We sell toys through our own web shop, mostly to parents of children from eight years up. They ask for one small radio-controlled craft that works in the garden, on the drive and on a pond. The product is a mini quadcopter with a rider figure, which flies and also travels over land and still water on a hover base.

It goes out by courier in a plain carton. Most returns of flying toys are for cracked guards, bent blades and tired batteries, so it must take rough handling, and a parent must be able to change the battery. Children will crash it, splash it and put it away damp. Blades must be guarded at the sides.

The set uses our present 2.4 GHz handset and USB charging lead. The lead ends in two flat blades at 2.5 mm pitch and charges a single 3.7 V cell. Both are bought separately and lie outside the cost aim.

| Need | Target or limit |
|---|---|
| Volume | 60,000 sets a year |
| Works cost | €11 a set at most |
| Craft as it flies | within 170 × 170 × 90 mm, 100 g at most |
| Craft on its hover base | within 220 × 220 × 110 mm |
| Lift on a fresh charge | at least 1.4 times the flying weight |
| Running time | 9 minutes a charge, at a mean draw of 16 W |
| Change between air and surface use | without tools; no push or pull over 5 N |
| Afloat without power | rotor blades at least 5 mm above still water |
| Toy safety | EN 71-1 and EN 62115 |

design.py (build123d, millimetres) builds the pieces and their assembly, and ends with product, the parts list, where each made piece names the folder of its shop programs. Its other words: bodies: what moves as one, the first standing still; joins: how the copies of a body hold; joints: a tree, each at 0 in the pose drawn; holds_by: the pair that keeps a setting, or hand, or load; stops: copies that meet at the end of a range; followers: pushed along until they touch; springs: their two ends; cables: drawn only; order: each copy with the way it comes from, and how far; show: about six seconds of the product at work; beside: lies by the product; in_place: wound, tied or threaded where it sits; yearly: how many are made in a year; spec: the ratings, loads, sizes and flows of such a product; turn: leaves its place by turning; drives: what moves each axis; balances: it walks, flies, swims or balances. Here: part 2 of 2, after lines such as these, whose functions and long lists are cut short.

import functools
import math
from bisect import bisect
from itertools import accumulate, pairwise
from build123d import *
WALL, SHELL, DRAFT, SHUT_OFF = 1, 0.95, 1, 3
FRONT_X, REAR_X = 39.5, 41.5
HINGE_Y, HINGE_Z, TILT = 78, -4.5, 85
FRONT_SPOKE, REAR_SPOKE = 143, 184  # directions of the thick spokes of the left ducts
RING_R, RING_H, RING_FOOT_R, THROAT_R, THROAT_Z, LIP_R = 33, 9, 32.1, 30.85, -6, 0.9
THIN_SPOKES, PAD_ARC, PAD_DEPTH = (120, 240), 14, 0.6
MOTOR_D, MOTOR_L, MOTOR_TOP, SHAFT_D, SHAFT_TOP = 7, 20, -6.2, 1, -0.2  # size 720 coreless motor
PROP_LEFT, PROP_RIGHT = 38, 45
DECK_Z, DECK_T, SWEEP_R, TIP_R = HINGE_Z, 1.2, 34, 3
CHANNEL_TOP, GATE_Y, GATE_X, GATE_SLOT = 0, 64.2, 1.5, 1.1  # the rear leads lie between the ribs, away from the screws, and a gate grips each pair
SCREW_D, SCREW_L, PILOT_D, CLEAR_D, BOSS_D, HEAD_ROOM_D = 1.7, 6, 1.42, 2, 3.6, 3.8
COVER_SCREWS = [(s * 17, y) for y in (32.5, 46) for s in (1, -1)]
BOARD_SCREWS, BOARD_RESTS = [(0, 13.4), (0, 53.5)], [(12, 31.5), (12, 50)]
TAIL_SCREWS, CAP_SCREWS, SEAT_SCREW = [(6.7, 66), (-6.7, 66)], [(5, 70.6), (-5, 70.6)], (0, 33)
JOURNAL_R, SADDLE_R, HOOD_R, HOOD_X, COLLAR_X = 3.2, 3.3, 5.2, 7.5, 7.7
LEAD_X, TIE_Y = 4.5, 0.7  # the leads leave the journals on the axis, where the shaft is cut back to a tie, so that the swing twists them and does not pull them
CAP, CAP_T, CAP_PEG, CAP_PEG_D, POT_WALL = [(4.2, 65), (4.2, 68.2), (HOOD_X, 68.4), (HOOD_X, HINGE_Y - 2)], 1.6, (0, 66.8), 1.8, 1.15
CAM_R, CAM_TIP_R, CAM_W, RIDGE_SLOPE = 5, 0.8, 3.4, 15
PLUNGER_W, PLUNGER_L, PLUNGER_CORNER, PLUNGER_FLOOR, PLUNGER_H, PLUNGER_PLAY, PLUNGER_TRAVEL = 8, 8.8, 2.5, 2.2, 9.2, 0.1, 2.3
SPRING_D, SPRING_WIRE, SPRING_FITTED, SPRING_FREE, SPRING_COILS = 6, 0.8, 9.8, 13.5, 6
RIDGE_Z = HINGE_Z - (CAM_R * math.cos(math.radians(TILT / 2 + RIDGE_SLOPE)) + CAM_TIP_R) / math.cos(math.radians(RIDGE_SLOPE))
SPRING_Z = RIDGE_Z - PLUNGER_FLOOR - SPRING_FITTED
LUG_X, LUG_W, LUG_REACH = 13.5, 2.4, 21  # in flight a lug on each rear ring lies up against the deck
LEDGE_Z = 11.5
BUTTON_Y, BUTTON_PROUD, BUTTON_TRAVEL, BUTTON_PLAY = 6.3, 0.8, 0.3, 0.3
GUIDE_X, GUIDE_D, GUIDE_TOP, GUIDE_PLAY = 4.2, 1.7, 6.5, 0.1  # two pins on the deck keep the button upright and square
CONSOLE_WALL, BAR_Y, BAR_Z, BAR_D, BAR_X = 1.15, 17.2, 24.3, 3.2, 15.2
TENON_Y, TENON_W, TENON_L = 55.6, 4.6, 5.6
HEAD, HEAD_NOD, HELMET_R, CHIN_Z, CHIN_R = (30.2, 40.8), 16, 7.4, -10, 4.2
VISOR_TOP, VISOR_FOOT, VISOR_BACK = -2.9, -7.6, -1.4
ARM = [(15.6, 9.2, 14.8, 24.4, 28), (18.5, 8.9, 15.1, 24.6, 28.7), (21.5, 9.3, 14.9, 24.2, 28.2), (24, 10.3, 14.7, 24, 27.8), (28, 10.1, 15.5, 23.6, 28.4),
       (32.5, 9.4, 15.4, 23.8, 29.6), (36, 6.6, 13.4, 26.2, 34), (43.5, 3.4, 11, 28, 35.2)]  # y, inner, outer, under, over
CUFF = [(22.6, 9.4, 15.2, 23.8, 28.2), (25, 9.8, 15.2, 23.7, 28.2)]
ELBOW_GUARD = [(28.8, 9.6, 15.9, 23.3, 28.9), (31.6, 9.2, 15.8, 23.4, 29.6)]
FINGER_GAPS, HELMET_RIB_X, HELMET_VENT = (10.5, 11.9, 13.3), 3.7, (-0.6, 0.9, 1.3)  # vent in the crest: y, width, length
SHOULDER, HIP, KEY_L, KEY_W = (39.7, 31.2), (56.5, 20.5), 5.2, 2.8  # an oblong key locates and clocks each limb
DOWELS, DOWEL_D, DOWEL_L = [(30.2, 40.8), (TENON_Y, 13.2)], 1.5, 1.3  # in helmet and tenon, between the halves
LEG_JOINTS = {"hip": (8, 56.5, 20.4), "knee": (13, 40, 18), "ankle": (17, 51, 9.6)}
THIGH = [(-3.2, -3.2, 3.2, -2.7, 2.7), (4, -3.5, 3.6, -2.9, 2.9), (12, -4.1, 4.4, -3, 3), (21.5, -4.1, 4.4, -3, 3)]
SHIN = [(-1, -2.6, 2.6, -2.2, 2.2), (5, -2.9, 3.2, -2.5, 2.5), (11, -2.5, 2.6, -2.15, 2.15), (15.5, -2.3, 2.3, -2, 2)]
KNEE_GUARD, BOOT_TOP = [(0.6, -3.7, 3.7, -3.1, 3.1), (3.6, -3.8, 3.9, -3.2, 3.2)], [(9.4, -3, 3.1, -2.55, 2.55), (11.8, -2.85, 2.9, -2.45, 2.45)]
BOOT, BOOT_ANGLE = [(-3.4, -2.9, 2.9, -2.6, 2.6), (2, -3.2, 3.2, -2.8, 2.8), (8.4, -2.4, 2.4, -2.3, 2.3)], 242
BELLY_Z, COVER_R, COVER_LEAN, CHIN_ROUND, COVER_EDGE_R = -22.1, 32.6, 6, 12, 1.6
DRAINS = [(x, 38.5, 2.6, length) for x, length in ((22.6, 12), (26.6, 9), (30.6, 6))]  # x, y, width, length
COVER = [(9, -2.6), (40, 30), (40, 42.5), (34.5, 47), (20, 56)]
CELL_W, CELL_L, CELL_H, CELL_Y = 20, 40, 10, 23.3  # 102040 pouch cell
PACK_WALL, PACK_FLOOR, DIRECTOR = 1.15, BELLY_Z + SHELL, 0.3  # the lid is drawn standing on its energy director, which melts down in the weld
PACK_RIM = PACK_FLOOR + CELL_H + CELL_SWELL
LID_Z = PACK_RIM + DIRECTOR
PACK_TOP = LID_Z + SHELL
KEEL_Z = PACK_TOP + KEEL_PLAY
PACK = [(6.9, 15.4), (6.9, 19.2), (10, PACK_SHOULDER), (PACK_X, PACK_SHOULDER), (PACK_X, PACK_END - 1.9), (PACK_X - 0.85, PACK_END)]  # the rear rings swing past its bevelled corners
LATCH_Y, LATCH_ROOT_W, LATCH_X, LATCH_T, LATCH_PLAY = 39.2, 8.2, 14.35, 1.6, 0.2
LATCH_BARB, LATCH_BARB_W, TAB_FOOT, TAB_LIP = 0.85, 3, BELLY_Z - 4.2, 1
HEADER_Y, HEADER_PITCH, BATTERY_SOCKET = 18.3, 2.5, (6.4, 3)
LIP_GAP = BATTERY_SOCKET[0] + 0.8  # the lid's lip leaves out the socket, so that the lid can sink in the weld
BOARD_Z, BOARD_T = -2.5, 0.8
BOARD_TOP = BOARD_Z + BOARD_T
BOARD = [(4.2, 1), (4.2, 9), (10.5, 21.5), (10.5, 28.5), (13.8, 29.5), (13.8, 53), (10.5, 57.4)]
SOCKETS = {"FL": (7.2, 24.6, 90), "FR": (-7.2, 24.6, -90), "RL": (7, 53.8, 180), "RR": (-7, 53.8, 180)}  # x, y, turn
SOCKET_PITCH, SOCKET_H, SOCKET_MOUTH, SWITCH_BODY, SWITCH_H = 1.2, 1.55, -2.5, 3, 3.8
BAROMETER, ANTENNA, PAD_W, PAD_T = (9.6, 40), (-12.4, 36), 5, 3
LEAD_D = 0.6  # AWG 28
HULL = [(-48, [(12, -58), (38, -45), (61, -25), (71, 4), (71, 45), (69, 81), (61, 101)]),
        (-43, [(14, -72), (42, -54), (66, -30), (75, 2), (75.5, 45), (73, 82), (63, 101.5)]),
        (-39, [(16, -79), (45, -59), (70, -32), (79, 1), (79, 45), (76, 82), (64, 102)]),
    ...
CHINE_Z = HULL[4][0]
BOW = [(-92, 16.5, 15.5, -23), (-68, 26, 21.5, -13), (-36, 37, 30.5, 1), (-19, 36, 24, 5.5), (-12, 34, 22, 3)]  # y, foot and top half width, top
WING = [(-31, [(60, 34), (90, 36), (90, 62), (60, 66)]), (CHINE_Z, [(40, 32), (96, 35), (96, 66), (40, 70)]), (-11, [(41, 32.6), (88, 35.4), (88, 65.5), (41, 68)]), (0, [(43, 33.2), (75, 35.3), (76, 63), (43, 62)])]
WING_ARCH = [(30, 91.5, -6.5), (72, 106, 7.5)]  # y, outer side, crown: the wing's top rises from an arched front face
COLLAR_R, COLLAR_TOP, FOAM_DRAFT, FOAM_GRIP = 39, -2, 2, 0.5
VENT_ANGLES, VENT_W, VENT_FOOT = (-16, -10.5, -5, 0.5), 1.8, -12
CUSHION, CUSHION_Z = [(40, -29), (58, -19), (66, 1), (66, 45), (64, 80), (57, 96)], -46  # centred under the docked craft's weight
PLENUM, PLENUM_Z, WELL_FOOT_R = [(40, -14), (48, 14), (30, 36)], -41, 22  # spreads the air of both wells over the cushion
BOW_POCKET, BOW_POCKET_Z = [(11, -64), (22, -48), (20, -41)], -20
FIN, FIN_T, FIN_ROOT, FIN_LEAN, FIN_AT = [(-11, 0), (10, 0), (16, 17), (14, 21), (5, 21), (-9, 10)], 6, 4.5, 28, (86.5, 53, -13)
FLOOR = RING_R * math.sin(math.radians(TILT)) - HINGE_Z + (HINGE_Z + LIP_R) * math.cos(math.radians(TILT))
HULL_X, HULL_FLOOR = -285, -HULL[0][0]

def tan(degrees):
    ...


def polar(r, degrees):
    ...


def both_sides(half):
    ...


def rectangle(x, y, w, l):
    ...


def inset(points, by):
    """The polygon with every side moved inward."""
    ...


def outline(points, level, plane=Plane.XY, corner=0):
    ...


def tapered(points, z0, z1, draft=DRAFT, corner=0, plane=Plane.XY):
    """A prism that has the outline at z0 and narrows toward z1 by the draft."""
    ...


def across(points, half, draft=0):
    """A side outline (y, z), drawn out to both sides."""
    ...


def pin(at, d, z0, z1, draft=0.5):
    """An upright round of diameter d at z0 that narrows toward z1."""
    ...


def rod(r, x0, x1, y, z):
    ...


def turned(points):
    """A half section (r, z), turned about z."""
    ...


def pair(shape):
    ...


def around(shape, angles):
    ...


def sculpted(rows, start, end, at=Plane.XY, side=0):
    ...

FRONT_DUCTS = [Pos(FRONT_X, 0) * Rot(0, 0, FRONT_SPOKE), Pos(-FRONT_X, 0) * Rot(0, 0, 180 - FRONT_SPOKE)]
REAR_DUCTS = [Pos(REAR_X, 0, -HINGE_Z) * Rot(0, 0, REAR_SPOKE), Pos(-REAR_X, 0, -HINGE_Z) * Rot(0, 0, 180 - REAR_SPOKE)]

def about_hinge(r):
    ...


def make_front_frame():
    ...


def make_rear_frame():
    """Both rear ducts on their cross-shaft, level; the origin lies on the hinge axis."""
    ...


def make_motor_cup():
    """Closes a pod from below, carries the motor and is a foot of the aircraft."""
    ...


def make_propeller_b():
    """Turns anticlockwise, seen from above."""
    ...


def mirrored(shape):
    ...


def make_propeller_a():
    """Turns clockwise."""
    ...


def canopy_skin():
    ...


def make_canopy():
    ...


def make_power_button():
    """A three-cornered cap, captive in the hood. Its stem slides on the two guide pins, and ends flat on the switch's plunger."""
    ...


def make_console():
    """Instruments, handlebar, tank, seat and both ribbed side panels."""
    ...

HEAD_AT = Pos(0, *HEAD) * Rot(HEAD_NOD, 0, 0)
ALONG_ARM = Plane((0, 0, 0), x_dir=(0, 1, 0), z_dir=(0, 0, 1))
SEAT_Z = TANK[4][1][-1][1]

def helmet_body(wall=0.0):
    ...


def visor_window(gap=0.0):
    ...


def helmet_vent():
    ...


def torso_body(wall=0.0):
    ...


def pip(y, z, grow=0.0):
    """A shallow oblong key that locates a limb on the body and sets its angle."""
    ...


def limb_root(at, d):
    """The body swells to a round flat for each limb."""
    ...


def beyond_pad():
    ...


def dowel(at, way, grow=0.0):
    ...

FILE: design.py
@functools.cache
def rider_half():
    """Half of the hollow body and helmet."""
    left = Solid.make_box(20, 80, 60, Plane((0, 0, 0)))
    brow = [Solid.make_torus(HELMET_R - 0.15, 0.5, Plane((0, 0, z), x_dir=(-1, 0, 0))) for z in (-1.1, VISOR_TOP + 0.7)]
    crest = Solid.revolve(Face(outline([(-1, 6.6), (1, 6.6), (0.7, HELMET_R + 0.3), (-0.7, HELMET_R + 0.3)], 0, Plane.XZ)), 105, Axis.X).rotate(Axis.X, -15)
    high = math.sqrt(HELMET_R ** 2 - HELMET_RIB_X ** 2)
    rib = Solid.revolve(Face(outline([(HELMET_RIB_X - 0.9, high - 0.2), (HELMET_RIB_X + 0.2, high - 0.7), (HELMET_RIB_X + 0.2, high + 0.3), (HELMET_RIB_X - 0.9, high + 0.35)], 0, Plane.XZ)), 85, Axis.X).rotate(Axis.X, 10)
    with BuildPart() as part:
        add(torso_body())
        add([limb_root(SHOULDER, 7.4), limb_root(HIP, 8)])
        add(HEAD_AT * helmet_body().fuse(*brow, crest, rib) & left)
        add(tapered(rectangle(TENON_Y, SEAT_Z - 0.5, TENON_L, 6.4), 0, TENON_W / 2, 0, plane=Plane.YZ))
        add([torso_body(WALL + 0.1), HEAD_AT * helmet_body(WALL)], mode=Mode.SUBTRACT)
        add(Solid.make_cone(DOWEL_D / 2 + 0.9, DOWEL_D / 2 + 1, HELMET_R - 0.7, Plane((0, *DOWELS[0]), z_dir=(1, 0, 0))))
        add([HEAD_AT * visor_window(), helmet_vent(), pip(*SHOULDER, 0.03), pip(*HIP, 0.03)], mode=Mode.SUBTRACT)
    return part.part


@functools.cache
def make_rider_left_half():
    with BuildPart() as part:
        add(rider_half())
        add([dowel(at, 1, 0.04) for at in DOWELS], mode=Mode.SUBTRACT)
    return part.part


@functools.cache
def make_rider_right_half():
    with BuildPart() as part:
        add(mirrored(rider_half()))
        add([dowel(at, 1) for at in DOWELS])
    return part.part


@functools.cache
def make_visor():
    with BuildPart() as part:
        add(helmet_body(-0.1))
        add(helmet_body(WALL), mode=Mode.SUBTRACT)
        add(visor_window(0.03), mode=Mode.INTERSECT)
    return part.part


@functools.cache
def arm_body():
    return (sculpted(ARM, 1.8, 4, ALONG_ARM).mirror(Plane.YZ) & beyond_pad()).solid()


@functools.cache
def make_rider_left_arm():
    knuckles = arm_body().translate((0, 0.33, -0.3))
    with BuildPart() as part:
        add([arm_body(), *(sculpted(band, 0.7, 0.7, ALONG_ARM).mirror(Plane.YZ) for band in (CUFF, ELBOW_GUARD)), pip(*SHOULDER)])
        add([block(0.5, 6, BAR_Z, 31, x=x, y=BAR_Y - 0.8) - knuckles for x in FINGER_GAPS], mode=Mode.SUBTRACT)
        add(rod(BAR_D / 2 + 0.03, 0, 20, BAR_Y, BAR_Z), mode=Mode.SUBTRACT)
    return part.part


@functools.cache
def make_rider_right_arm():
    return mirrored(make_rider_left_arm())


_hip, _knee, _ankle = map(Vector, LEG_JOINTS.values())
LEG_AT = Plane(_knee, x_dir=_hip - _knee, z_dir=(_ankle - _knee).cross(_hip - _knee))


@functools.cache
def make_rider_left_leg():
    """Thigh, shin and boot lie in one plane; the origin is the knee."""
    ankle, into_leg = LEG_AT.to_local_coords(_ankle), LEG_AT.location.inverse()
    with BuildPart() as part:
        add([sculpted(THIGH, 3, 4.2) & into_leg * beyond_pad(), into_leg * pip(*HIP)])
        along_shin = Plane((0, 0, 0), x_dir=ankle, z_dir=(0, 0, 1))
        add(sculpted(SHIN, 2.2, 2, along_shin))
        add([sculpted(KNEE_GUARD, 0.7, 0.7), sculpted(BOOT_TOP, 0.7, 0.7, along_shin)])
        add(sculpted(BOOT, 2.6, 2.6, Plane(ankle + Vector(1, -0.4), x_dir=(*polar(1, BOOT_ANGLE), 0), z_dir=(0, 0, 1))))
        add(into_leg * canopy_skin().translate((0, 0, 0.1)), mode=Mode.SUBTRACT)
        add(tapered(rectangle(5.5, 0, 8.6, 2.6), -4, 0, 3, corner=1), mode=Mode.SUBTRACT)  # cored out from the inner side
    return part.part


@functools.cache
def make_rider_right_leg():
    return mirrored(make_rider_left_leg())


# ---------------------------------------------------------------- lower cover and battery
def cover_body(wall=0.0):
    top = DECK_Z - DECK_T + bool(wall)
    lean = bool(wall) * tan(COVER_LEAN)
    with BuildPart() as part:
        add(tapered(inset(both_sides(COVER), wall - lean), top, BELLY_Z + wall, COVER_LEAN, TIP_R - wall))
        for at, r in (((FRONT_X, 0), COVER_R), ((REAR_X, HINGE_Y), SWEEP_R + 0.2)):
            add(pair(pin(at, 2 * (r + wall - 2 * tan(COVER_LEAN)), DECK_Z - DECK_T + 2, BELLY_Z - 1, -COVER_LEAN)), mode=Mode.SUBTRACT)
        fillet(part.edges().group_by(Axis.Z)[0].sort_by(Axis.Y)[0], CHIN_ROUND - wall)
        fillet(part.edges().group_by(Axis.Z)[0].filter_by_position(Axis.Y, CHIN_ROUND, HINGE_Y), COVER_EDGE_R - wall)
    return part.part.solid()


def battery_bay():
    return [tapered(inset(both_sides(PACK), -0.1), BELLY_Z - 1, DECK_Z, -SHUT_OFF, 0.7), block(2 * (LATCH_X + LATCH_PLAY), LATCH_ROOT_W + 3 * LATCH_PLAY, BELLY_Z - 1, BELLY_Z + 5, y=LATCH_Y)]


def lead_notches():
    return [place * tapered(rectangle(COVER_R + 0.8, 0, 4, 2), -8.2, DECK_Z, -SHUT_OFF) for place in FRONT_DUCTS]


@functools.cache
def make_lower_cover():
    top = DECK_Z - DECK_T
    with BuildPart() as part:
        add(cover_body())
        add(cover_body(SHELL), mode=Mode.SUBTRACT)
        add([pin(at, HEAD_ROOM_D + 2 * WALL, top, BELLY_Z + 0.5, -0.5) for at in COVER_SCREWS])
        add([pin(at, HEAD_ROOM_D, top - 1.2, BELLY_Z - 1, -0.5) for at in COVER_SCREWS] + [pin(at, CLEAR_D, top + 1, top - 2, 0) for at in COVER_SCREWS], mode=Mode.SUBTRACT)
        add([*battery_bay(), *lead_notches()], mode=Mode.SUBTRACT)
        add([half for slot in DRAINS for half in pair(tapered(rectangle(*slot), BELLY_Z - 1, BELLY_Z + 2, corner=1))], mode=Mode.SUBTRACT)
    return part.part


def pack_room(top):
    return tapered(inset(both_sides(PACK), PACK_WALL), PACK_FLOOR, top, -0.5)


@functools.cache
def make_battery_case():
    with BuildPart() as part:
        add(tapered(both_sides(PACK), PACK_RIM, BELLY_Z, 0.5, corner=0.6))
        add(pack_room(PACK_RIM + 1), mode=Mode.SUBTRACT)
    return part.part


def latch_width():
    """The latches are widest at their roots."""
    return tapered(rectangle(0, LATCH_Y, 40, LATCH_ROOT_W), PACK_TOP + 0.7, TAB_FOOT - 1, SHUT_OFF)


def under_barb():
    """The gap in each tab's lip, below its barb."""
    return tapered(rectangle(LATCH_X + 2, LATCH_Y, 4, LATCH_BARB_W + 0.1), BELLY_Z + SHELL, TAB_FOOT - 1, -SHUT_OFF)


def pack_ring(outer, inner, z0, z1, draft):
    """A ridge round the lid, between two distances from its edge."""
    return tapered(inset(both_sides(PACK), outer), z0, z1, draft) - tapered(inset(both_sides(PACK), inner), z0, z1, -draft)


@functools.cache
def make_battery_lid():
    """Carries the two latches; their tabs are pinched, and the battery is drawn out by their lips."""
    catch, top, lip = BELLY_Z + SHELL, PACK_TOP + 0.6, LATCH_X + TAB_LIP
    x0, x1 = LATCH_X - LATCH_T, LATCH_X
    side = [(7, PACK_TOP), (8.5, top), (x1 - 1.1, top), (x1 - 0.11, top - 1), (x1, catch), (x1 + 0.04, TAB_FOOT + 1.2), (lip, TAB_FOOT + 0.9), (lip, TAB_FOOT + 0.3), (lip - 0.3, TAB_FOOT),
            (x0 + 0.1, TAB_FOOT), (x0 - 0.05, LID_Z - 0.4), (x0 - 0.45, LID_Z), (7, LID_Z)]
    barb = [(x1 - 0.5, catch), (x1 + LATCH_BARB, catch), (x1 + LATCH_BARB, catch + 0.4), (x1 - 0.5, catch + 3.6)]
    with BuildPart() as part:
        add(tapered(both_sides(PACK), LID_Z, PACK_TOP, 0.5, corner=0.6))
        add(pair((tapered(side, -LATCH_Y - 5, -LATCH_Y + 5, 0, plane=Plane.XZ) & latch_width()) - under_barb()))
        add(pair(tapered(barb, -LATCH_Y - LATCH_BARB_W / 2, -LATCH_Y + LATCH_BARB_W / 2, 0, plane=Plane.XZ)))
        # energy director, and the lip that locates the lid in the case
        over_socket = tapered(rectangle(0, HEADER_Y, LIP_GAP, 2 * BATTERY_SOCKET[1]), LID_Z, PACK_RIM - 1, -SHUT_OFF)
        add([pack_ring(0.25, 0.7, LID_Z, PACK_RIM, 30), pack_ring(PACK_WALL - 0.05, PACK_WALL + 0.85, LID_Z, PACK_RIM - 0.6, 3) - over_socket])
        add(tapered(rectangle(0, HEADER_Y + 0.1, HEADER_PITCH + 1.7, 2.1), LID_Z - 0.1, PACK_TOP + 1, -10), mode=Mode.SUBTRACT)  # leads the blades in
    return part.part


@functools.cache
def make_potting():
    """Non-sagging polyurethane, laid in up to the case's rim round the socket's open mouth; it buries the protection board and the cell's tabs, and the lid sinks onto it in the weld."""
    with BuildPart() as part:
        add(pack_room(PACK_RIM) & block(30, 20, BELLY_Z, 0, y=CELL_Y - 10))
        add([make_battery_lid(), make_protection_board(), block(*BATTERY_SOCKET, PACK_FLOOR, 0, y=HEADER_Y)], mode=Mode.SUBTRACT)
    return part.part


# ---------------------------------------------------------------- hinge cap and detent
def plunger_guide(grow, z0, z1, y=HINGE_Y):
    """The plunger's outline, which its flats keep from turning."""
    return tapered(rectangle(0, y, PLUNGER_W + 2 * grow, PLUNGER_L + 2 * grow), z0, z1, 0.5, corner=PLUNGER_CORNER + grow)


@functools.cache
def make_hinge_cap():
    """Lower half of both bearings, with a closed pot for spring and plunger; its two screws draw the spring together."""
    top = DECK_Z - DECK_T
    with BuildPart() as part:
        add(tapered(both_sides(CAP), top, top - CAP_T, corner=0.8))
        add(about_hinge(HOOD_R) & tapered(rectangle(0, HINGE_Y, 2 * HOOD_X - 0.1, 14), top, top - 6, 0.6))
        add(plunger_guide(PLUNGER_PLAY + POT_WALL, top, SPRING_Z - POT_WALL))
        gusset = across([(CAP[0][1] + 0.3, top - 1), (CAP[0][1] + 0.4, top - CAP_T - 0.4), (HINGE_Y - 4, top - 6.5), (HINGE_Y - 4, top - 1)], 4)
        add(pair(gusset & tapered(rectangle(2.2, 70, 1.1, 20), top, top - 8, 0.5)))
        peg = pin(CAP_PEG, CAP_PEG_D, top, top + 1)
        add(peg.chamfer(0.3, None, peg.edges().group_by(Axis.Z)[-1]))
        add([about_hinge(SADDLE_R + 0.05), plunger_guide(PLUNGER_PLAY + 0.035, top, SPRING_Z)], mode=Mode.SUBTRACT)
        add(pin((0, HINGE_Y), SPRING_D - 2 * SPRING_WIRE - 0.3, SPRING_Z, SPRING_Z + 1.2, 15))  # seat of the spring
        add([pin((0, HINGE_Y), 1.6, SPRING_Z + 2, SPRING_Z - 2, 0), *(pin(at, CLEAR_D, top, top - CAP_T - 1, 0) for at in CAP_SCREWS)], mode=Mode.SUBTRACT)  # drain, screws
    return part.part


@functools.cache
def make_detent_plunger():
    """The origin lies on its ridge, over which the cam's tip snaps."""
    eaves = -PLUNGER_L / 2 * tan(RIDGE_SLOPE)
    with BuildPart() as part:
        add([plunger_guide(0, eaves, -PLUNGER_H, 0), plunger_guide(0, eaves, 1, 0) & across(both_sides([(0.2, -0.2 * tan(RIDGE_SLOPE)), (PLUNGER_L, 2 * eaves), (PLUNGER_L, -5)]), 6)])
        chamfer(part.edges().group_by(Axis.Z)[0], 0.3)
        add(pin((0, 0), SPRING_D + 0.15, -PLUNGER_FLOOR, -PLUNGER_H - 1, -0.5), mode=Mode.SUBTRACT)
    return part.part


@functools.cache
def make_detent_spring():
    with BuildPart() as part:
        with BuildSketch():
            Circle(SPRING_D / 2)
            Circle(SPRING_D / 2 - SPRING_WIRE, mode=Mode.SUBTRACT)
        extrude(amount=SPRING_FITTED)
    return part.part


# ---------------------------------------------------------------- hover hull
FIN_PLACES = [Location(Plane((s * FIN_AT[0], *FIN_AT[1:]), x_dir=(0, 1, 0), z_dir=(math.cos(math.radians(FIN_LEAN)), 0, -s * math.sin(math.radians(FIN_LEAN))))) for s in (1, -1)]


@functools.cache
def make_tail_fin():
    """Flat, with a wedge root for the groove in the wing."""
    middle = [(FIN[0][0] + 1, -FIN_ROOT), (FIN[1][0] - 1, -FIN_ROOT), *FIN[2:]]
    face = [(FIN[0][0] + 2.6, 0), (FIN[1][0] - 1.2, 0), *inset(FIN, 1.2)[2:]]
    with BuildPart() as part:
        add(Solid.make_loft([outline(face, -FIN_T / 2, corner=1.2), outline(middle, -0.5, corner=1.2), outline(inset(middle, -0.03), 0, corner=1.2), outline(middle, 0.5, corner=1.2), outline(face, FIN_T / 2, corner=1.2)], ruled=True))
    return part.part


def trough(grow=0.0):
    r, z = SWEEP_R + grow, HINGE_Z + 0.8
    side, low = polar(r, -4)
    with BuildPart() as part:
        with BuildSketch(Plane.XZ.offset(-50)):
            with BuildLine():
                ThreePointArc((REAR_X - side, z + low), (REAR_X, z - r), (REAR_X + side, z + low))
                Polyline((REAR_X + side, z + low), (REAR_X + side + 1, 10), (REAR_X - side - 1, 10), (REAR_X - side, z + low))
            make_face()
        extrude(amount=-120)
        add(across([(68.5 - grow, -40), (180, -40), (180, 12), (53 - grow, 12)], 90), mode=Mode.INTERSECT)
    return part.part.solid()


def lug_channel():
    return tapered(rectangle(0, HINGE_Y + 24, 44, 60), HINGE_Z - LUG_REACH - 1.5, 12, -SHUT_OFF)


def tab_pockets():
    """For the battery's tabs."""
    return pair(tapered(rectangle(LATCH_X - 0.3, LATCH_Y, 6, LATCH_ROOT_W + 3), TAB_FOOT - 1, BELLY_Z + 1, -FOAM_DRAFT, 1.5))


def bow_pocket():
    return tapered(both_sides(BOW_POCKET), HULL[0][0] - 1, BOW_POCKET_Z, 3, corner=3)


def waterline(z, half):
    """A curved side on each hand, between the straight bow and stern."""
    steps = [0, *accumulate(math.dist(a, b) for a, b in pairwise(dict(HULL)[CHINE_Z]))]
    left, right = (Edge.make_spline([(s * x, y, z) for x, y in half], parameters=steps) for s in (1, -1))
    return Wire([left, Edge.make_line(left @ 1, right @ 1), right, Edge.make_line(right @ 0, left @ 0)])


def wing():
    arches = []
    for y, side, crown in WING_ARCH:
        foot, top = Vector(side, y, CHINE_Z), Vector(side - 28, y, crown)
        corners = [top, (30, y, crown), (30, y, -35), (side - 1, y, -35), foot]
        arches.append(Wire([*Wire.make_polygon(corners, close=False).edges(), Edge.make_tangent_arc(top, (1, 0, 0), foot)]))
    return Solid.make_loft([outline(plan, z, corner=3) for z, plan in WING], ruled=True) & Solid.make_loft(arches, ruled=True)


def well():
    """The foam grips the front ring, which rests on a ledge; below it the well narrows down to the cushion."""
    seat, ledge = RING_FOOT_R - 0.1 - FOAM_GRIP, -RING_H - PAD_DEPTH
    return Pos(FRONT_X, 0) * turned([(0, 12), (RING_R + 1, 12), (RING_R + 0.4, COLLAR_TOP - 0.3), (seat + 0.4, COLLAR_TOP - 1), (seat, ledge), (THROAT_R - 0.4, ledge), (THROAT_R - 1, CHINE_Z),
                                     (WELL_FOOT_R, PLENUM_Z + 2), (WELL_FOOT_R + 0.4, HULL[0][0] - 1), (0, HULL[0][0] - 1)])


@functools.cache
def make_hull():
    with BuildPart() as part:
        add(Solid.make_loft([waterline(*level) for level in HULL], ruled=True))
        add(Solid.make_loft([outline(both_sides([(foot, CHINE_Z - 0.1), (top, z)]), -y, Plane.XZ) for y, foot, top, z in BOW], ruled=True))
        add(pair(wing()))
        add(pair(Pos(FRONT_X + 0.01, 0) * turned([(0, CHINE_Z + 1), (COLLAR_R + 0.4, CHINE_Z + 1), (COLLAR_R - 0.4, COLLAR_TOP - 2.5), (COLLAR_R - 2.6, COLLAR_TOP), (0, COLLAR_TOP)])))
        add(pair(well()), mode=Mode.SUBTRACT)
        vent = tapered(rectangle(COLLAR_R + 1, 0, 4.4, VENT_W), VENT_FOOT, 0, -FOAM_DRAFT)
        add([half for groove in around(vent, VENT_ANGLES) for half in pair(Pos(FRONT_X, 0) * groove)], mode=Mode.SUBTRACT)
        add([tapered(both_sides(plan), HULL[0][0] - 1, z, 15, corner=6) for plan, z in ((CUSHION, CUSHION_Z), (PLENUM, PLENUM_Z))], mode=Mode.SUBTRACT)
        add(bow_pocket(), mode=Mode.SUBTRACT)
        add(tapered(both_sides([(16, -13), (41, 22), (41, 47), (22, 70), (22, 112)]), BELLY_Z, 12, -FOAM_DRAFT), mode=Mode.SUBTRACT)  # the belly lies in this slot
        add(tab_pockets(), mode=Mode.SUBTRACT)
        # troughs for the raised rear rings and their lugs, open to the stern
        add([*pair(trough()), lug_channel()], mode=Mode.SUBTRACT)
        add([place * make_tail_fin() for place in FIN_PLACES], mode=Mode.SUBTRACT)
    return part.part


# ---------------------------------------------------------------- board and bought parts
@functools.cache
def make_flight_board():
    with BuildPart() as part:
        with BuildSketch():
            Polygon(*both_sides(BOARD), align=None)
            with Locations(*BOARD_SCREWS, (GUIDE_X, BUTTON_Y), (-GUIDE_X, BUTTON_Y)):
                Circle(CLEAR_D / 2, mode=Mode.SUBTRACT)
        extrude(amount=BOARD_T)
    return part.part


def make_motor():
    with BuildPart() as part:
        add(turned([(0, MOTOR_TOP - MOTOR_L), (MOTOR_D / 2, MOTOR_TOP - MOTOR_L), (MOTOR_D / 2, MOTOR_TOP - 0.3), (MOTOR_D / 2 - 0.3, MOTOR_TOP), (1.3, MOTOR_TOP), (1.3, MOTOR_TOP + 0.7), (0, MOTOR_TOP + 0.7)]))
        add(pin((0, 0), SHAFT_D + 0.06, MOTOR_TOP - MOTOR_L + 1.5, 0, 0), mode=Mode.SUBTRACT)
    return part.part


def make_motor_rotor():
    with BuildPart() as part:
        add(pin((0, 0), SHAFT_D, MOTOR_TOP - MOTOR_L + 1.55, SHAFT_TOP, 0))
    return part.part


def block(w, l, z0, z1, x=0.0, y=0.0):
    return tapered(rectangle(x, y, w, l), z0, z1, 0)


def make_screw():
    """TAPPING 1.7 x 6, pan head with a cross recess."""
    with BuildPart() as part:
        add(turned([(0, -SCREW_L), (0.15, -SCREW_L), (SCREW_D / 2, 1.36 - SCREW_L), (SCREW_D / 2, 0), (1.6, 0), (1.6, 0.82), (1.1, 1.41), (0, 1.41)]))
        add(around(block(1.7, 0.4, 0.6, 2), (0, 90)), mode=Mode.SUBTRACT)
    return part.part


def make_motor_socket():
    """Molex Pico-EZmate 78171-0002; the plug is pressed in from above, and its leads leave toward -y."""
    with BuildPart() as part:
        add(block(4.2, 4.5, 0, SOCKET_H, y=SOCKET_MOUTH + 2.25))
        add([block(3.2, 3, 0.4, SOCKET_H, y=SOCKET_MOUTH + 2.2), block(2.4, 1, 0.4, SOCKET_H, y=SOCKET_MOUTH + 0.5)], mode=Mode.SUBTRACT)
    return part.part


def make_motor_plug():
    """Molex Pico-EZmate 78172-0002; its neck keys it."""
    with BuildPart() as part:
        add([block(3.23, 3, 0.4, SOCKET_H, y=SOCKET_MOUTH + 2.2), block(2.3, 1, 0.4, SOCKET_H, y=SOCKET_MOUTH + 0.5)])
    return part.part


def make_switch():
    with BuildPart() as part:
        add(block(4.5, 4.5, 0, SWITCH_BODY))
        add(pin((0, 0), 3.1, SWITCH_BODY - 1.1 - BUTTON_TRAVEL, SWITCH_BODY - 0.4, 0), mode=Mode.SUBTRACT)
        add(pin((0, 0), 2.56, SWITCH_BODY - 1, SWITCH_BODY + 1, 0), mode=Mode.SUBTRACT)
    return part.part


def make_switch_plunger():
    with BuildPart() as part:
        add([pin((0, 0), 3, SWITCH_BODY - 1.1, SWITCH_BODY - 0.4, 0), pin((0, 0), 2.5, SWITCH_BODY - 0.4, SWITCH_H, 0)])
    return part.part


def make_barometer():
    with BuildPart() as part:
        add(block(2, 2.5, 0, 0.95))
    return part.part


def make_barometer_pad():
    with BuildPart() as part:
        add(block(PAD_W, PAD_W, 0, PAD_T))
    return part.part


def make_battery_header():
    """Two blades that reach down from the board into the battery."""
    with BuildPart() as part:
        add(block(5.6, 2.6, BOARD_Z, KEEL_Z))
        add([block(0.6, 1.4, KEEL_Z, PACK_TOP - 4.7, x=s * HEADER_PITCH / 2) for s in (1, -1)])
    return part.part


def make_battery_socket():
    with BuildPart() as part:
        add(block(*BATTERY_SOCKET, PACK_FLOOR, PACK_RIM - 0.7))
        add([block(0.6, 1.4, PACK_TOP, PACK_TOP - 5.5, x=s * HEADER_PITCH / 2) for s in (1, -1)], mode=Mode.SUBTRACT)
    return part.part


def make_protection_board():
    with BuildPart() as part:
        add(block(10.6, 1.2, PACK_FLOOR, PACK_RIM - 1.6, y=HEADER_Y + 2.1))
    return part.part


def make_warning_label():
    """Under the battery: keep fingers, hair and faces away from the blades."""
    with BuildPart() as part:
        add(block(18, 34, BELLY_Z - 0.1, BELLY_Z, y=CELL_Y + CELL_L / 2))
    return part.part


def make_cell():
    with BuildPart() as part:
        add(block(CELL_W, CELL_L, PACK_FLOOR, PACK_FLOOR + CELL_H, y=CELL_Y + CELL_L / 2))
        fillet(part.edges().filter_by(Axis.Y), 2)
    return part.part


# ---------------------------------------------------------------- places
AIR = Pos(0, 0, FLOOR)
REAR = AIR * Pos(0, HINGE_Y, HINGE_Z) * Rot(TILT, 0, 0)
PODS = {"FL": AIR * FRONT_DUCTS[0], "FR": AIR * FRONT_DUCTS[1], "RL": REAR * REAR_DUCTS[0], "RR": REAR * REAR_DUCTS[1]}
ON_BOARD = AIR * Pos(0, 0, BOARD_TOP)
AT_HULL = Pos(HULL_X, 0, HULL_FLOOR)
RIGHT_LEG_AT = Plane((-_knee.X, _knee.Y, _knee.Z), x_dir=(LEG_AT.x_dir.X, -LEG_AT.x_dir.Y, -LEG_AT.x_dir.Z), z_dir=(-LEG_AT.z_dir.X, LEG_AT.z_dir.Y, LEG_AT.z_dir.Z))
UPWARD = Rot(180, 0, 0)
AT_SOCKETS = {key: ON_BOARD * Pos(x, y) * Rot(0, 0, turn) for key, (x, y, turn) in SOCKETS.items()}

if __name__ == "__main__":
    motor, rotor, screw, socket, plug = make_motor(), make_motor_rotor(), make_screw(), make_motor_socket(), make_motor_plug()
    assembly = Compound(children=[
        AIR * make_front_frame(),  # Front frame-1
        REAR * make_rear_frame(),  # Rear frame-1
        *[pod * make_motor_cup() for pod in PODS.values()],  # Motor cup
        *[PODS[k] * motor for k in ("FL", "RR")],  # Motor A

        *[PODS[k] * motor for k in ("FR", "RL")],  # Motor B
        *[PODS[k] * rotor for k in ("FL", "RR")],  # Motor A rotor
        *[PODS[k] * rotor for k in ("FR", "RL")],  # Motor B rotor
        *[place * make_propeller_a() for place in (PODS["FL"] * Rot(0, 0, PROP_LEFT - FRONT_SPOKE), PODS["RR"])],  # Propeller A
        *[place * make_propeller_b() for place in (PODS["FR"] * Rot(0, 0, PROP_RIGHT + FRONT_SPOKE), PODS["RL"])],  # Propeller B
        AIR * make_hinge_cap(),  # Hinge cap-1
        AIR * Pos(0, HINGE_Y, RIDGE_Z) * make_detent_plunger(),  # Detent plunger-1
        AIR * Pos(0, HINGE_Y, SPRING_Z) * make_detent_spring(),  # Detent spring-1
        AIR * Pos(0, 0, BOARD_Z) * make_flight_board(),  # Flight board-1
        *[place * socket for place in AT_SOCKETS.values()],  # Motor socket
        *[place * plug for place in AT_SOCKETS.values()],  # Motor plug
        ON_BOARD * Pos(0, BUTTON_Y) * make_switch(),  # Power switch-1
        ON_BOARD * Pos(0, BUTTON_Y) * make_switch_plunger(),  # Power switch plunger-1
        ON_BOARD * Pos(*BAROMETER) * make_barometer(),  # Barometer-1
        ON_BOARD * Pos(*BAROMETER) * make_barometer_pad(),  # Barometer pad-1
        AIR * Pos(0, HEADER_Y) * make_battery_header(),  # Battery header-1
        AIR * make_power_button(),  # Power button-1
        AIR * make_canopy(),  # Canopy-1
        AIR * make_console(),  # Console-1
        AIR * make_rider_left_half(),  # Rider left half-1
        AIR * make_rider_right_half(),  # Rider right half-1
        AIR * HEAD_AT * make_visor(),  # Visor-1
        AIR * make_rider_left_arm(),  # Rider left arm-1
        AIR * make_rider_right_arm(),  # Rider right arm-1
        AIR * LEG_AT.location * make_rider_left_leg(),  # Rider left leg-1
        AIR * RIGHT_LEG_AT.location * make_rider_right_leg(),  # Rider right leg-1
        AIR * make_lower_cover(),  # Lower cover-1
        AIR * make_battery_case(),  # Battery case-1
        AIR * make_battery_lid(),  # Battery lid-1
        AIR * make_cell(),  # Battery cell-1
        AIR * make_protection_board(),  # Protection board-1
        AIR * Pos(0, HEADER_Y) * make_battery_socket(),  # Battery socket-1
        AIR * make_potting(),  # Potting-1
        AIR * make_warning_label(),  # Warning label-1
        *[ON_BOARD * Pos(*at) * screw for at in BOARD_SCREWS],  # Screw
        AIR * Pos(*SEAT_SCREW, LEDGE_Z - SHELL) * UPWARD * screw,  # Screw-3
        *[AIR * Pos(*at, DECK_Z - DECK_T) * UPWARD * screw for at in TAIL_SCREWS],  # Screw
        *[AIR * Pos(*at, DECK_Z - DECK_T - 1.2) * UPWARD * screw for at in COVER_SCREWS],  # Screw
        *[AIR * Pos(*at, DECK_Z - DECK_T - CAP_T) * UPWARD * screw for at in CAP_SCREWS],  # Screw
        AT_HULL * make_hull(),  # Hull-1
        *[AT_HULL * place * make_tail_fin() for place in FIN_PLACES],  # Tail fin
    ])


def spot(place, *point):
    return [round(v, 3) for v in (place * Pos(*point)).position]


def way(place, *direction):
    return [round(v, 4) for v in (place * Pos(*direction)).position - place.position]


def motor_lead(key, side, colour):
    """From the end cap round the cup's floor, up beside the can and along the thick spoke to the plug."""
    pod, front, s, y = PODS[key], key[0] == "F", 1 if key[1] == "L" else -1, side * LEAD_D / 2
    body, cap = "frame" if front else "rear ducts", MOTOR_TOP - MOTOR_L
    local = [((0.2, y, cap), (0, 0, -1)), ((2, y, cap - 1.6), (1, 0, 0)), ((3.9, y, cap), (0, 0, 1)), ((3.9, y, -15.8), (0, 0, 1)), ((6.4, y, -13.2), (1, 0, 0.2))]
    if front:
        local += [((18, y, -9.6), (1, 0, 0.25)), ((25, y, -7.9), (1, 0, 0.17)), ((31, y, -7.1), (1, 0, 0.05)), ((34.4, y, -7.1), (1, 0, 0))]
    else:
        local += [((18, y, -10.7), (1, 0, 0.25)), ((25, y, -8.6), (1, 0, 0.36)), ((30.6, y, -6.2), (1, 0, 0.45))]
    through = [[body, spot(pod, *p), way(pod, *d)] for p, d in local]
    plug, mouth = AT_SOCKETS[key], (y * SOCKET_PITCH / LEAD_D, SOCKET_MOUTH, 1)
    if front:
        wy = SOCKETS[key][1] + s * mouth[0]
        rest = [((s * 11.1 - y, 22.3, -7.1), (0, 1, 0)), ((s * 11.7, wy, -5), (s * 0.2, 0.2, 1)), ((s * 11.9, wy, -2.7), (0, 0, 1))]
    else:
        through += [[body, spot(REAR, s * x, at - s * y, z), way(REAR, -s, 0.34, up)] for x, at, z, up in ((COLLAR_X, -1.3, -0.35, 0.25), (LEAD_X + 0.4, -0.32, 0, 0))]
        rest = [((s * 2.3 - y, HINGE_Y - 4.4, HINGE_Z + 0.1), (-s * 0.2, -1, 0.25)), ((s * GATE_X - y, 68.6, CHANNEL_TOP - 0.4), (0, -1, 0)), ((s * GATE_X - y, GATE_Y, CHANNEL_TOP - 2.4), (0, -1, 0)),
                ((s * 4.3 - 1.5 * y, 60.2 - s * y, -1.2), (s, -0.8, 0.25))]
    through += [["frame", spot(AIR, *p), list(d)] for p, d in rest] + [["frame", spot(plug, *mouth), way(plug, 0, 1, 0)]]
    return {"d": LEAD_D, "finish": f"{colour} plastic", "through": through}


LIME, BLACK, BLUE, FOAM = "#b4d00a plastic", "#1c1c1e plastic", "#3f9be0 chrome", "#38383a foam"
MOTOR_A, MOTOR_B = (f"coreless DC motor 720 3.7 V 14000 rpm/V, {sense}, shaft 1 x 6 mm" for sense in ("clockwise", "anticlockwise"))
SWITCH = "tactile switch TL3305 4.5 x 4.5 x 3.8 12 V 50 mA"
ROTORS = {"front left": ("FL", "A", 1), "front right": ("FR", "B", 1), "rear left": ("RL", "B", 2), "rear right": ("RR", "A", 2)}
UP, DOWN, THRUST = [0, 0, 1], [0, 0, -1], way(REAR, 0, 0, 1)
WASH = [-v for v in THRUST]
RIDER = ["Rider left half", "Rider right half", "Rider left arm", "Rider right arm", "Rider left leg", "Rider right leg"]


def made(name, material, finish):
    return {name: {"folder": name.lower().replace(" ", "_"), "material": material, "finish": finish}}


def spin(turns):
    return {f"{name} rotor": 360 * turns * (-1 if hand == "A" else 1) for name, (_, hand, _) in ROTORS.items()}


product = {
    "name": "Amphibious mini quadcopter toy drone with rider and foam hover hull",
    "yearly": 60000,
    "pieces": {
        **made("Front frame", "nylon 12 (PA12)", LIME), **made("Rear frame", "nylon 12 (PA12)", LIME),  # bends far without cracking
        **{k: v for name in ("Hinge cap", "Motor cup", "Canopy", "Power button", "Lower cover", "Battery case", "Battery lid") for k, v in made(name, "ABS", LIME).items()},
        **{k: v for name in RIDER for k, v in made(name, "ABS", BLUE).items()},  # vacuum-metallised under blue lacquer, not plated
        **made("Console", "ABS", BLACK), **made("Visor", "PC", "#101014 plastic"),
        **made("Propeller A", "PP", "white plastic"), **made("Propeller B", "PP", "white plastic"),
        **made("Detent plunger", "acetal (POM)", "white plastic"), **made("Detent spring", "stainless steel 304", "stainless steel"),
        **made("Flight board", "FR4", "green plastic"), **made("Barometer pad", "foam", "black foam"),  # the pad is open-cell polyurethane
        **made("Hull", "foam", FOAM), **made("Tail fin", "foam", FOAM),  # closed-cell expanded polypropylene of 30 g a litre
        "Motor A": {"bought": MOTOR_A, "finish": "steel", "grams": 3.15},
        "Motor A rotor": {"bought": MOTOR_A, "finish": "steel", "grams": 0.15},
        "Motor B": {"bought": MOTOR_B, "finish": "steel", "grams": 3.15},
        "Motor B rotor": {"bought": MOTOR_B, "finish": "steel", "grams": 0.15},
        "Motor socket": {"bought": "connector Molex Pico-EZmate 78171-0002 2.5 A on AWG 28", "finish": "white plastic", "material": "PA6", "grams": 0.06},
        "Motor plug": {"bought": "plug Molex Pico-EZmate 78172-0002 2.5 A on AWG 28", "finish": "white plastic", "material": "PA6", "grams": 0.04},
        "Power switch": {"bought": SWITCH, "finish": "steel", "grams": 0.1},
        "Power switch plunger": {"bought": SWITCH, "finish": "black plastic", "grams": 0.02},
        "Barometer": {"bought": "pressure sensor BMP280", "finish": "steel", "grams": 0.01},
        "Battery header": {"bought": "blade battery connector 2 poles 2.5 mm 10 A, male", "finish": "black plastic", "grams": 0.2},
        "Battery socket": {"bought": "blade battery connector 2 poles 2.5 mm 10 A, female", "finish": "black plastic", "grams": 0.3},
        "Protection board": {"bought": "1S lithium protection module 10 A lasting, cuts out at 14 A, with thermistor", "finish": "green plastic", "grams": 0.3},
        "Potting": {"bought": "soft two-part polyurethane potting compound, thixotropic, 0.7 ml", "finish": "black rubber", "grams": 0.7},
        "Warning label": {"bought": "waterproof printed polypropylene label 18 x 34 mm, self-adhesive", "finish": "white plastic", "grams": 0.06},
        "Battery cell": {"bought": "lithium polymer cell 102040 3.7 V 800 mAh 2.96 Wh 20 C", "finish": "aluminium", "grams": 16},
        "Screw": {"bought": "TAPPING 1.7x6"},
    },
    "bodies": {
        "frame": ["Front frame-1"],
        "rear ducts": ["Rear frame-1", "Motor cup-3", "Motor cup-4", "Motor A-2", "Motor B-2"],
        **{f"{name} propeller": [f"Motor {hand} rotor-{n}", f"Propeller {hand}-{n}"] for name, (_, hand, n) in ROTORS.items()},
        "plunger": ["Detent plunger-1"],
        "button": ["Power button-1", "Power switch plunger-1"],
    },
    "joins": [
        *[[f"Motor {hand}-{n}", f"{frame} frame-1", "press"] for hand in "AB" for n, frame in ((1, "Front"), (2, "Rear"))],
        *[[f"Motor cup-{n}", f"{'Front' if n < 3 else 'Rear'} frame-1", "snap"] for n in (1, 2, 3, 4)],
        *[[f"Propeller {hand}-{n}", f"Motor {hand} rotor-{n}", "press"] for hand in "AB" for n in (1, 2)],
        *[[copy, "Flight board-1", "solder"] for copy in ("Power switch-1", "Barometer-1", "Battery header-1", *(f"Motor socket-{n}" for n in (1, 2, 3, 4)))],
        *[[f"Motor plug-{n}", f"Motor socket-{n}", "press"] for n in (1, 2, 3, 4)],  # keyed plugs with a friction lock, which come out by hand
        ["Barometer pad-1", "Flight board-1", "glue"],  # stuck down round the sensor, whose port stays open
        ["Rider right half-1", "Rider left half-1", "glue"], ["Visor-1", "Rider left half-1", "glue"], ["Rider left half-1", "Console-1", "glue"],  # solvent cement, on faces left bare
        *[[f"Rider {side} {limb}-1", f"Rider {side} half-1", "glue"] for side in ("left", "right") for limb in ("arm", "leg")],
        *[[f"Rider {side} arm-1", "Console-1", "glue"] for side in ("left", "right")],
        ["Battery cell-1", "Battery case-1", "glue"],  # double-sided tape
        ["Protection board-1", "Battery case-1", "glue"], ["Battery socket-1", "Protection board-1", "solder"],
        ["Potting-1", "Battery case-1", "glue"],
        ["Battery lid-1", "Battery case-1", "weld"],  # ultrasonic
        ["Warning label-1", "Battery case-1", "glue"],  # self-adhesive
        ["Battery lid-1", "Lower cover-1", "snap"],
        ["Tail fin-1", "Hull-1", "glue"], ["Tail fin-2", "Hull-1", "glue"],
    ],
    "joints": [
        {"name": "rear tilt", "type": "hinge", "on": "frame", "moves": "rear ducts", "at": spot(REAR, 0, 0, 0), "axis": [1, 0, 0], "range": [-TILT, 0], "holds_by": ["Detent plunger-1", "Rear frame-1"]},
        *[{"name": f"{name} rotor", "type": "hinge", "on": "frame" if n == 1 else "rear ducts", "moves": f"{name} propeller", "at": spot(PODS[key], 0, 0, MOTOR_TOP), "axis": way(PODS[key], 0, 0, 1)} for name, (key, _, n) in ROTORS.items()],
        {"name": "detent", "type": "slide", "on": "frame", "moves": "plunger", "at": spot(AIR, 0, HINGE_Y, RIDGE_Z - PLUNGER_H / 2), "axis": UP, "range": [-PLUNGER_TRAVEL, 0]},
        {"name": "power", "type": "slide", "on": "frame", "moves": "button", "at": spot(ON_BOARD, 0, BUTTON_Y, 1), "axis": UP, "range": [-BUTTON_TRAVEL, 0], "holds_by": ["Power switch plunger-1", "Power switch-1"]},
    ],
    "stops": [{"joint": "rear tilt", "at": 0, "between": ["Rear frame-1", "Canopy-1"]}, {"joint": "rear tilt", "at": -TILT, "between": ["Rear frame-1", "Front frame-1"]},
              *[{"joint": "power", "at": at, "between": ["Power switch plunger-1", "Power switch-1"]} for at in (-BUTTON_TRAVEL, 0)]],
    "followers": [{"joint": "detent", "between": ["Detent plunger-1", "Rear frame-1"], "toward": 1}],
    "springs": [{"copy": "Detent spring-1", "from": ["frame", spot(AIR, 0, HINGE_Y, SPRING_Z)], "to": ["plunger", spot(AIR, 0, HINGE_Y, SPRING_Z + SPRING_FITTED)]}],
    "drives": [{"joint": f"{name} rotor", "by": [f"Motor {hand}-{n}", f"Motor {hand} rotor-{n}"], "rated": 0.001, "peak": 0.0016, "speed": 35000 * 6} for name, (_, hand, n) in ROTORS.items()],
    "balances": True,  # it flies
    "beside": ["Hull-1", "Tail fin-1", "Tail fin-2"],  # for land and water the aircraft is pressed into the hull, whose foam grips the front rings; that is no joint here
    # Rails: VBAT, 3.7 V, 4.5 A in hover, 9 A flat out and 9.6 A at most, from the cell through its protection module and the blade connector J5;
    #        +3V0, 3.0 V, 40 mA, from the regulator U5, which the power switch SW1 starts and the controller holds on; SW1 carries 0.1 mA and no motor current.
    # Motors: front left J1, Q1 and shunt R9, front right J2, Q2 and R10, rear left J3, Q3 and R11, rear right J4, Q4 and R12; 1.4 A each in hover, 2.25 A flat out;
    #        red and blue leads on the clockwise pair, white and black on the other. No brakes and no encoders.
    #        U1 reads each shunt, holds each motor to 2.4 A, and stops all four when one stays over 3 A for 0.2 s (a blocked one would draw 5.5 A).
    # Charge: the battery is taken out and pushed on the blades of the set's USB lead, which like the transmitter is a unit of its own
    # Sensors: gyro and accelerometer U2 and barometer U4 on I2C, radio U3 on SPI with a quarter-wave wire, whose far end is free.
    # Stop: the transmitter's stop button takes the gates low; pulling the battery isolates everything.
    # Watchdog: U6 resets U1 when its pulses stop for 0.1 s; U1's pins then float, so that R13 to R16 pull the four gates low and U5 switches off.
    "cables": [
        *[motor_lead(key, side, colour) for key, hand, _ in ROTORS.values() for side, colour in zip((-1, 1), ("red", "blue") if hand == "A" else ("white", "black"))],
        *[{"d": 0.9, "finish": f"{colour} plastic", "through": [["frame", spot(AIR, x, y, BELLY_Z + 5.5), [0, -1, 0]] for y in (CELL_Y, HEADER_Y + 2.7)]} for x, colour in ((-4, "red"), (4, "black"))],  # the cell's flat, taped tabs
        {"d": 0.7, "finish": "grey plastic", "through": [["frame", spot(ON_BOARD, *ANTENNA, 0), UP], ["frame", spot(ON_BOARD, ANTENNA[0] + 1, ANTENNA[1] + 3, 5), [0.2, 1, 0.2]], ["frame", spot(ON_BOARD, -4, 63, 10), [0.2, 1, 0]]]},
    ],
    "order": [
        {"put": ["Front frame-1"]},
        *[{"put": [f"Motor {hand}-1", f"Motor {hand} rotor-1"], "from": DOWN, "travel": 20} for hand in "AB"],
        {"put": ["Motor cup-1", "Motor cup-2"], "from": DOWN, "travel": 20},
        {"group": "rear", "steps": [{"put": ["Rear frame-1"]}, *[{"put": [f"Motor {hand}-2", f"Motor {hand} rotor-2"], "from": WASH, "travel": 20} for hand in "AB"],
                                    {"put": ["Motor cup-3", "Motor cup-4"], "from": WASH, "travel": 20}]},
        {"put": ["@rear"], "turn": {"at": spot(REAR, 0, 0, 0), "axis": [1, 0, 0], "angle": -TILT}, "from": DOWN, "travel": 30},  # comes up level and is swung upright; it then hangs on the hood by its bridge
        {"group": "detent", "steps": [{"put": ["Hinge cap-1"]}, {"put": ["Detent spring-1"], "from": UP, "travel": 18}, {"put": ["Detent plunger-1"], "from": UP, "travel": 15}]},  # both stand loose in the pot
        {"put": ["@detent"], "from": DOWN, "travel": 30},
        {"put": ["Screw-10", "Screw-11"], "from": DOWN, "travel": 20},
        {"group": "board", "steps": [{"put": ["Flight board-1"]}, {"put": ["Power switch-1", "Power switch plunger-1"], "from": UP, "travel": 8},
                                     {"put": ["Barometer-1", *(f"Motor socket-{n}" for n in (1, 2, 3, 4))], "from": UP, "travel": 8}, {"put": ["Battery header-1"], "from": DOWN, "travel": 8},
                                     {"put": ["Barometer pad-1"], "from": UP, "travel": 8}]},
        {"put": ["@board"], "from": UP, "travel": 20},
        {"put": ["Screw-1", "Screw-2"], "from": UP, "travel": 12},
        {"put": [f"Motor plug-{n}" for n in (1, 2, 3, 4)], "from": UP, "travel": 8},
        {"put": ["Power button-1"], "from": UP, "travel": 10},
        {"group": "rider", "steps": [{"put": ["Rider left half-1"]}, {"put": ["Rider right half-1"], "from": [-1, 0, 0], "travel": 12}, {"put": ["Visor-1"], "from": way(HEAD_AT, 0, -1, 0), "travel": 12}]},
        {"group": "top", "steps": [{"put": ["Canopy-1"]}, {"put": ["Console-1"], "from": UP, "travel": 25}, {"put": ["Screw-3"], "from": DOWN, "travel": 25}, {"put": ["@rider"], "from": UP, "travel": 30},
                                   *[{"put": [f"Rider {side} arm-1", f"Rider {side} leg-1"], "from": [s, 0, 0], "travel": 20} for side, s in (("left", 1), ("right", -1))]]},  # the hands slide along the bar
        {"put": ["@top"], "from": UP, "travel": 40},
        {"put": ["Screw-4", "Screw-5"], "from": DOWN, "travel": 15},
        {"put": ["Lower cover-1"], "from": DOWN, "travel": 30},
        {"put": [f"Screw-{n}" for n in (6, 7, 8, 9)], "from": DOWN, "travel": 25},
        {"put": ["Propeller A-1", "Propeller B-1"], "from": UP, "travel": 12},
        {"put": ["Propeller A-2", "Propeller B-2"], "from": THRUST, "travel": 8},
        {"group": "battery", "steps": [{"put": ["Battery case-1"]},
                                       {"group": "outlet", "steps": [{"put": ["Protection board-1"]}, {"put": ["Battery socket-1"], "from": [0, -1, 0], "travel": 8}]},
                                       {"put": ["Battery cell-1"], "from": UP, "travel": 15}, {"put": ["@outlet"], "from": UP, "travel": 15},
                                       {"put": ["Potting-1"], "in_place": "poured"}, {"put": ["Battery lid-1"], "from": UP, "travel": 20},
                                       {"put": ["Warning label-1"], "from": DOWN, "travel": 8}]},
        {"put": ["@battery"], "from": DOWN, "travel": 30},
        {"put": ["Hull-1"], "from": UP, "travel": 50},
        *[{"put": [f"Tail fin-{n}"], "from": [s * polar(1, FIN_LEAN)[1], 0, polar(1, FIN_LEAN)[0]], "travel": 15} for n, s in ((1, 1), (2, -1))],
    ],
    "show": [
        {"move": {"power": -BUTTON_TRAVEL}, "seconds": 0.2},
        {"move": {"power": 0}, "seconds": 0.2},
        {"move": spin(3), "seconds": 1.4, "steady": True},
        {"move": {"rear tilt": -TILT}, "seconds": 1.2},
        {"move": spin(9), "seconds": 2, "steady": True},
        {"move": {"rear tilt": 0}, "seconds": 1.2},
    ],
    "spec": {"grams": 86, "volts": 3.7, "watts": 16, "run_hours": 0.15, "use": "toy, outdoor, wet"},
}
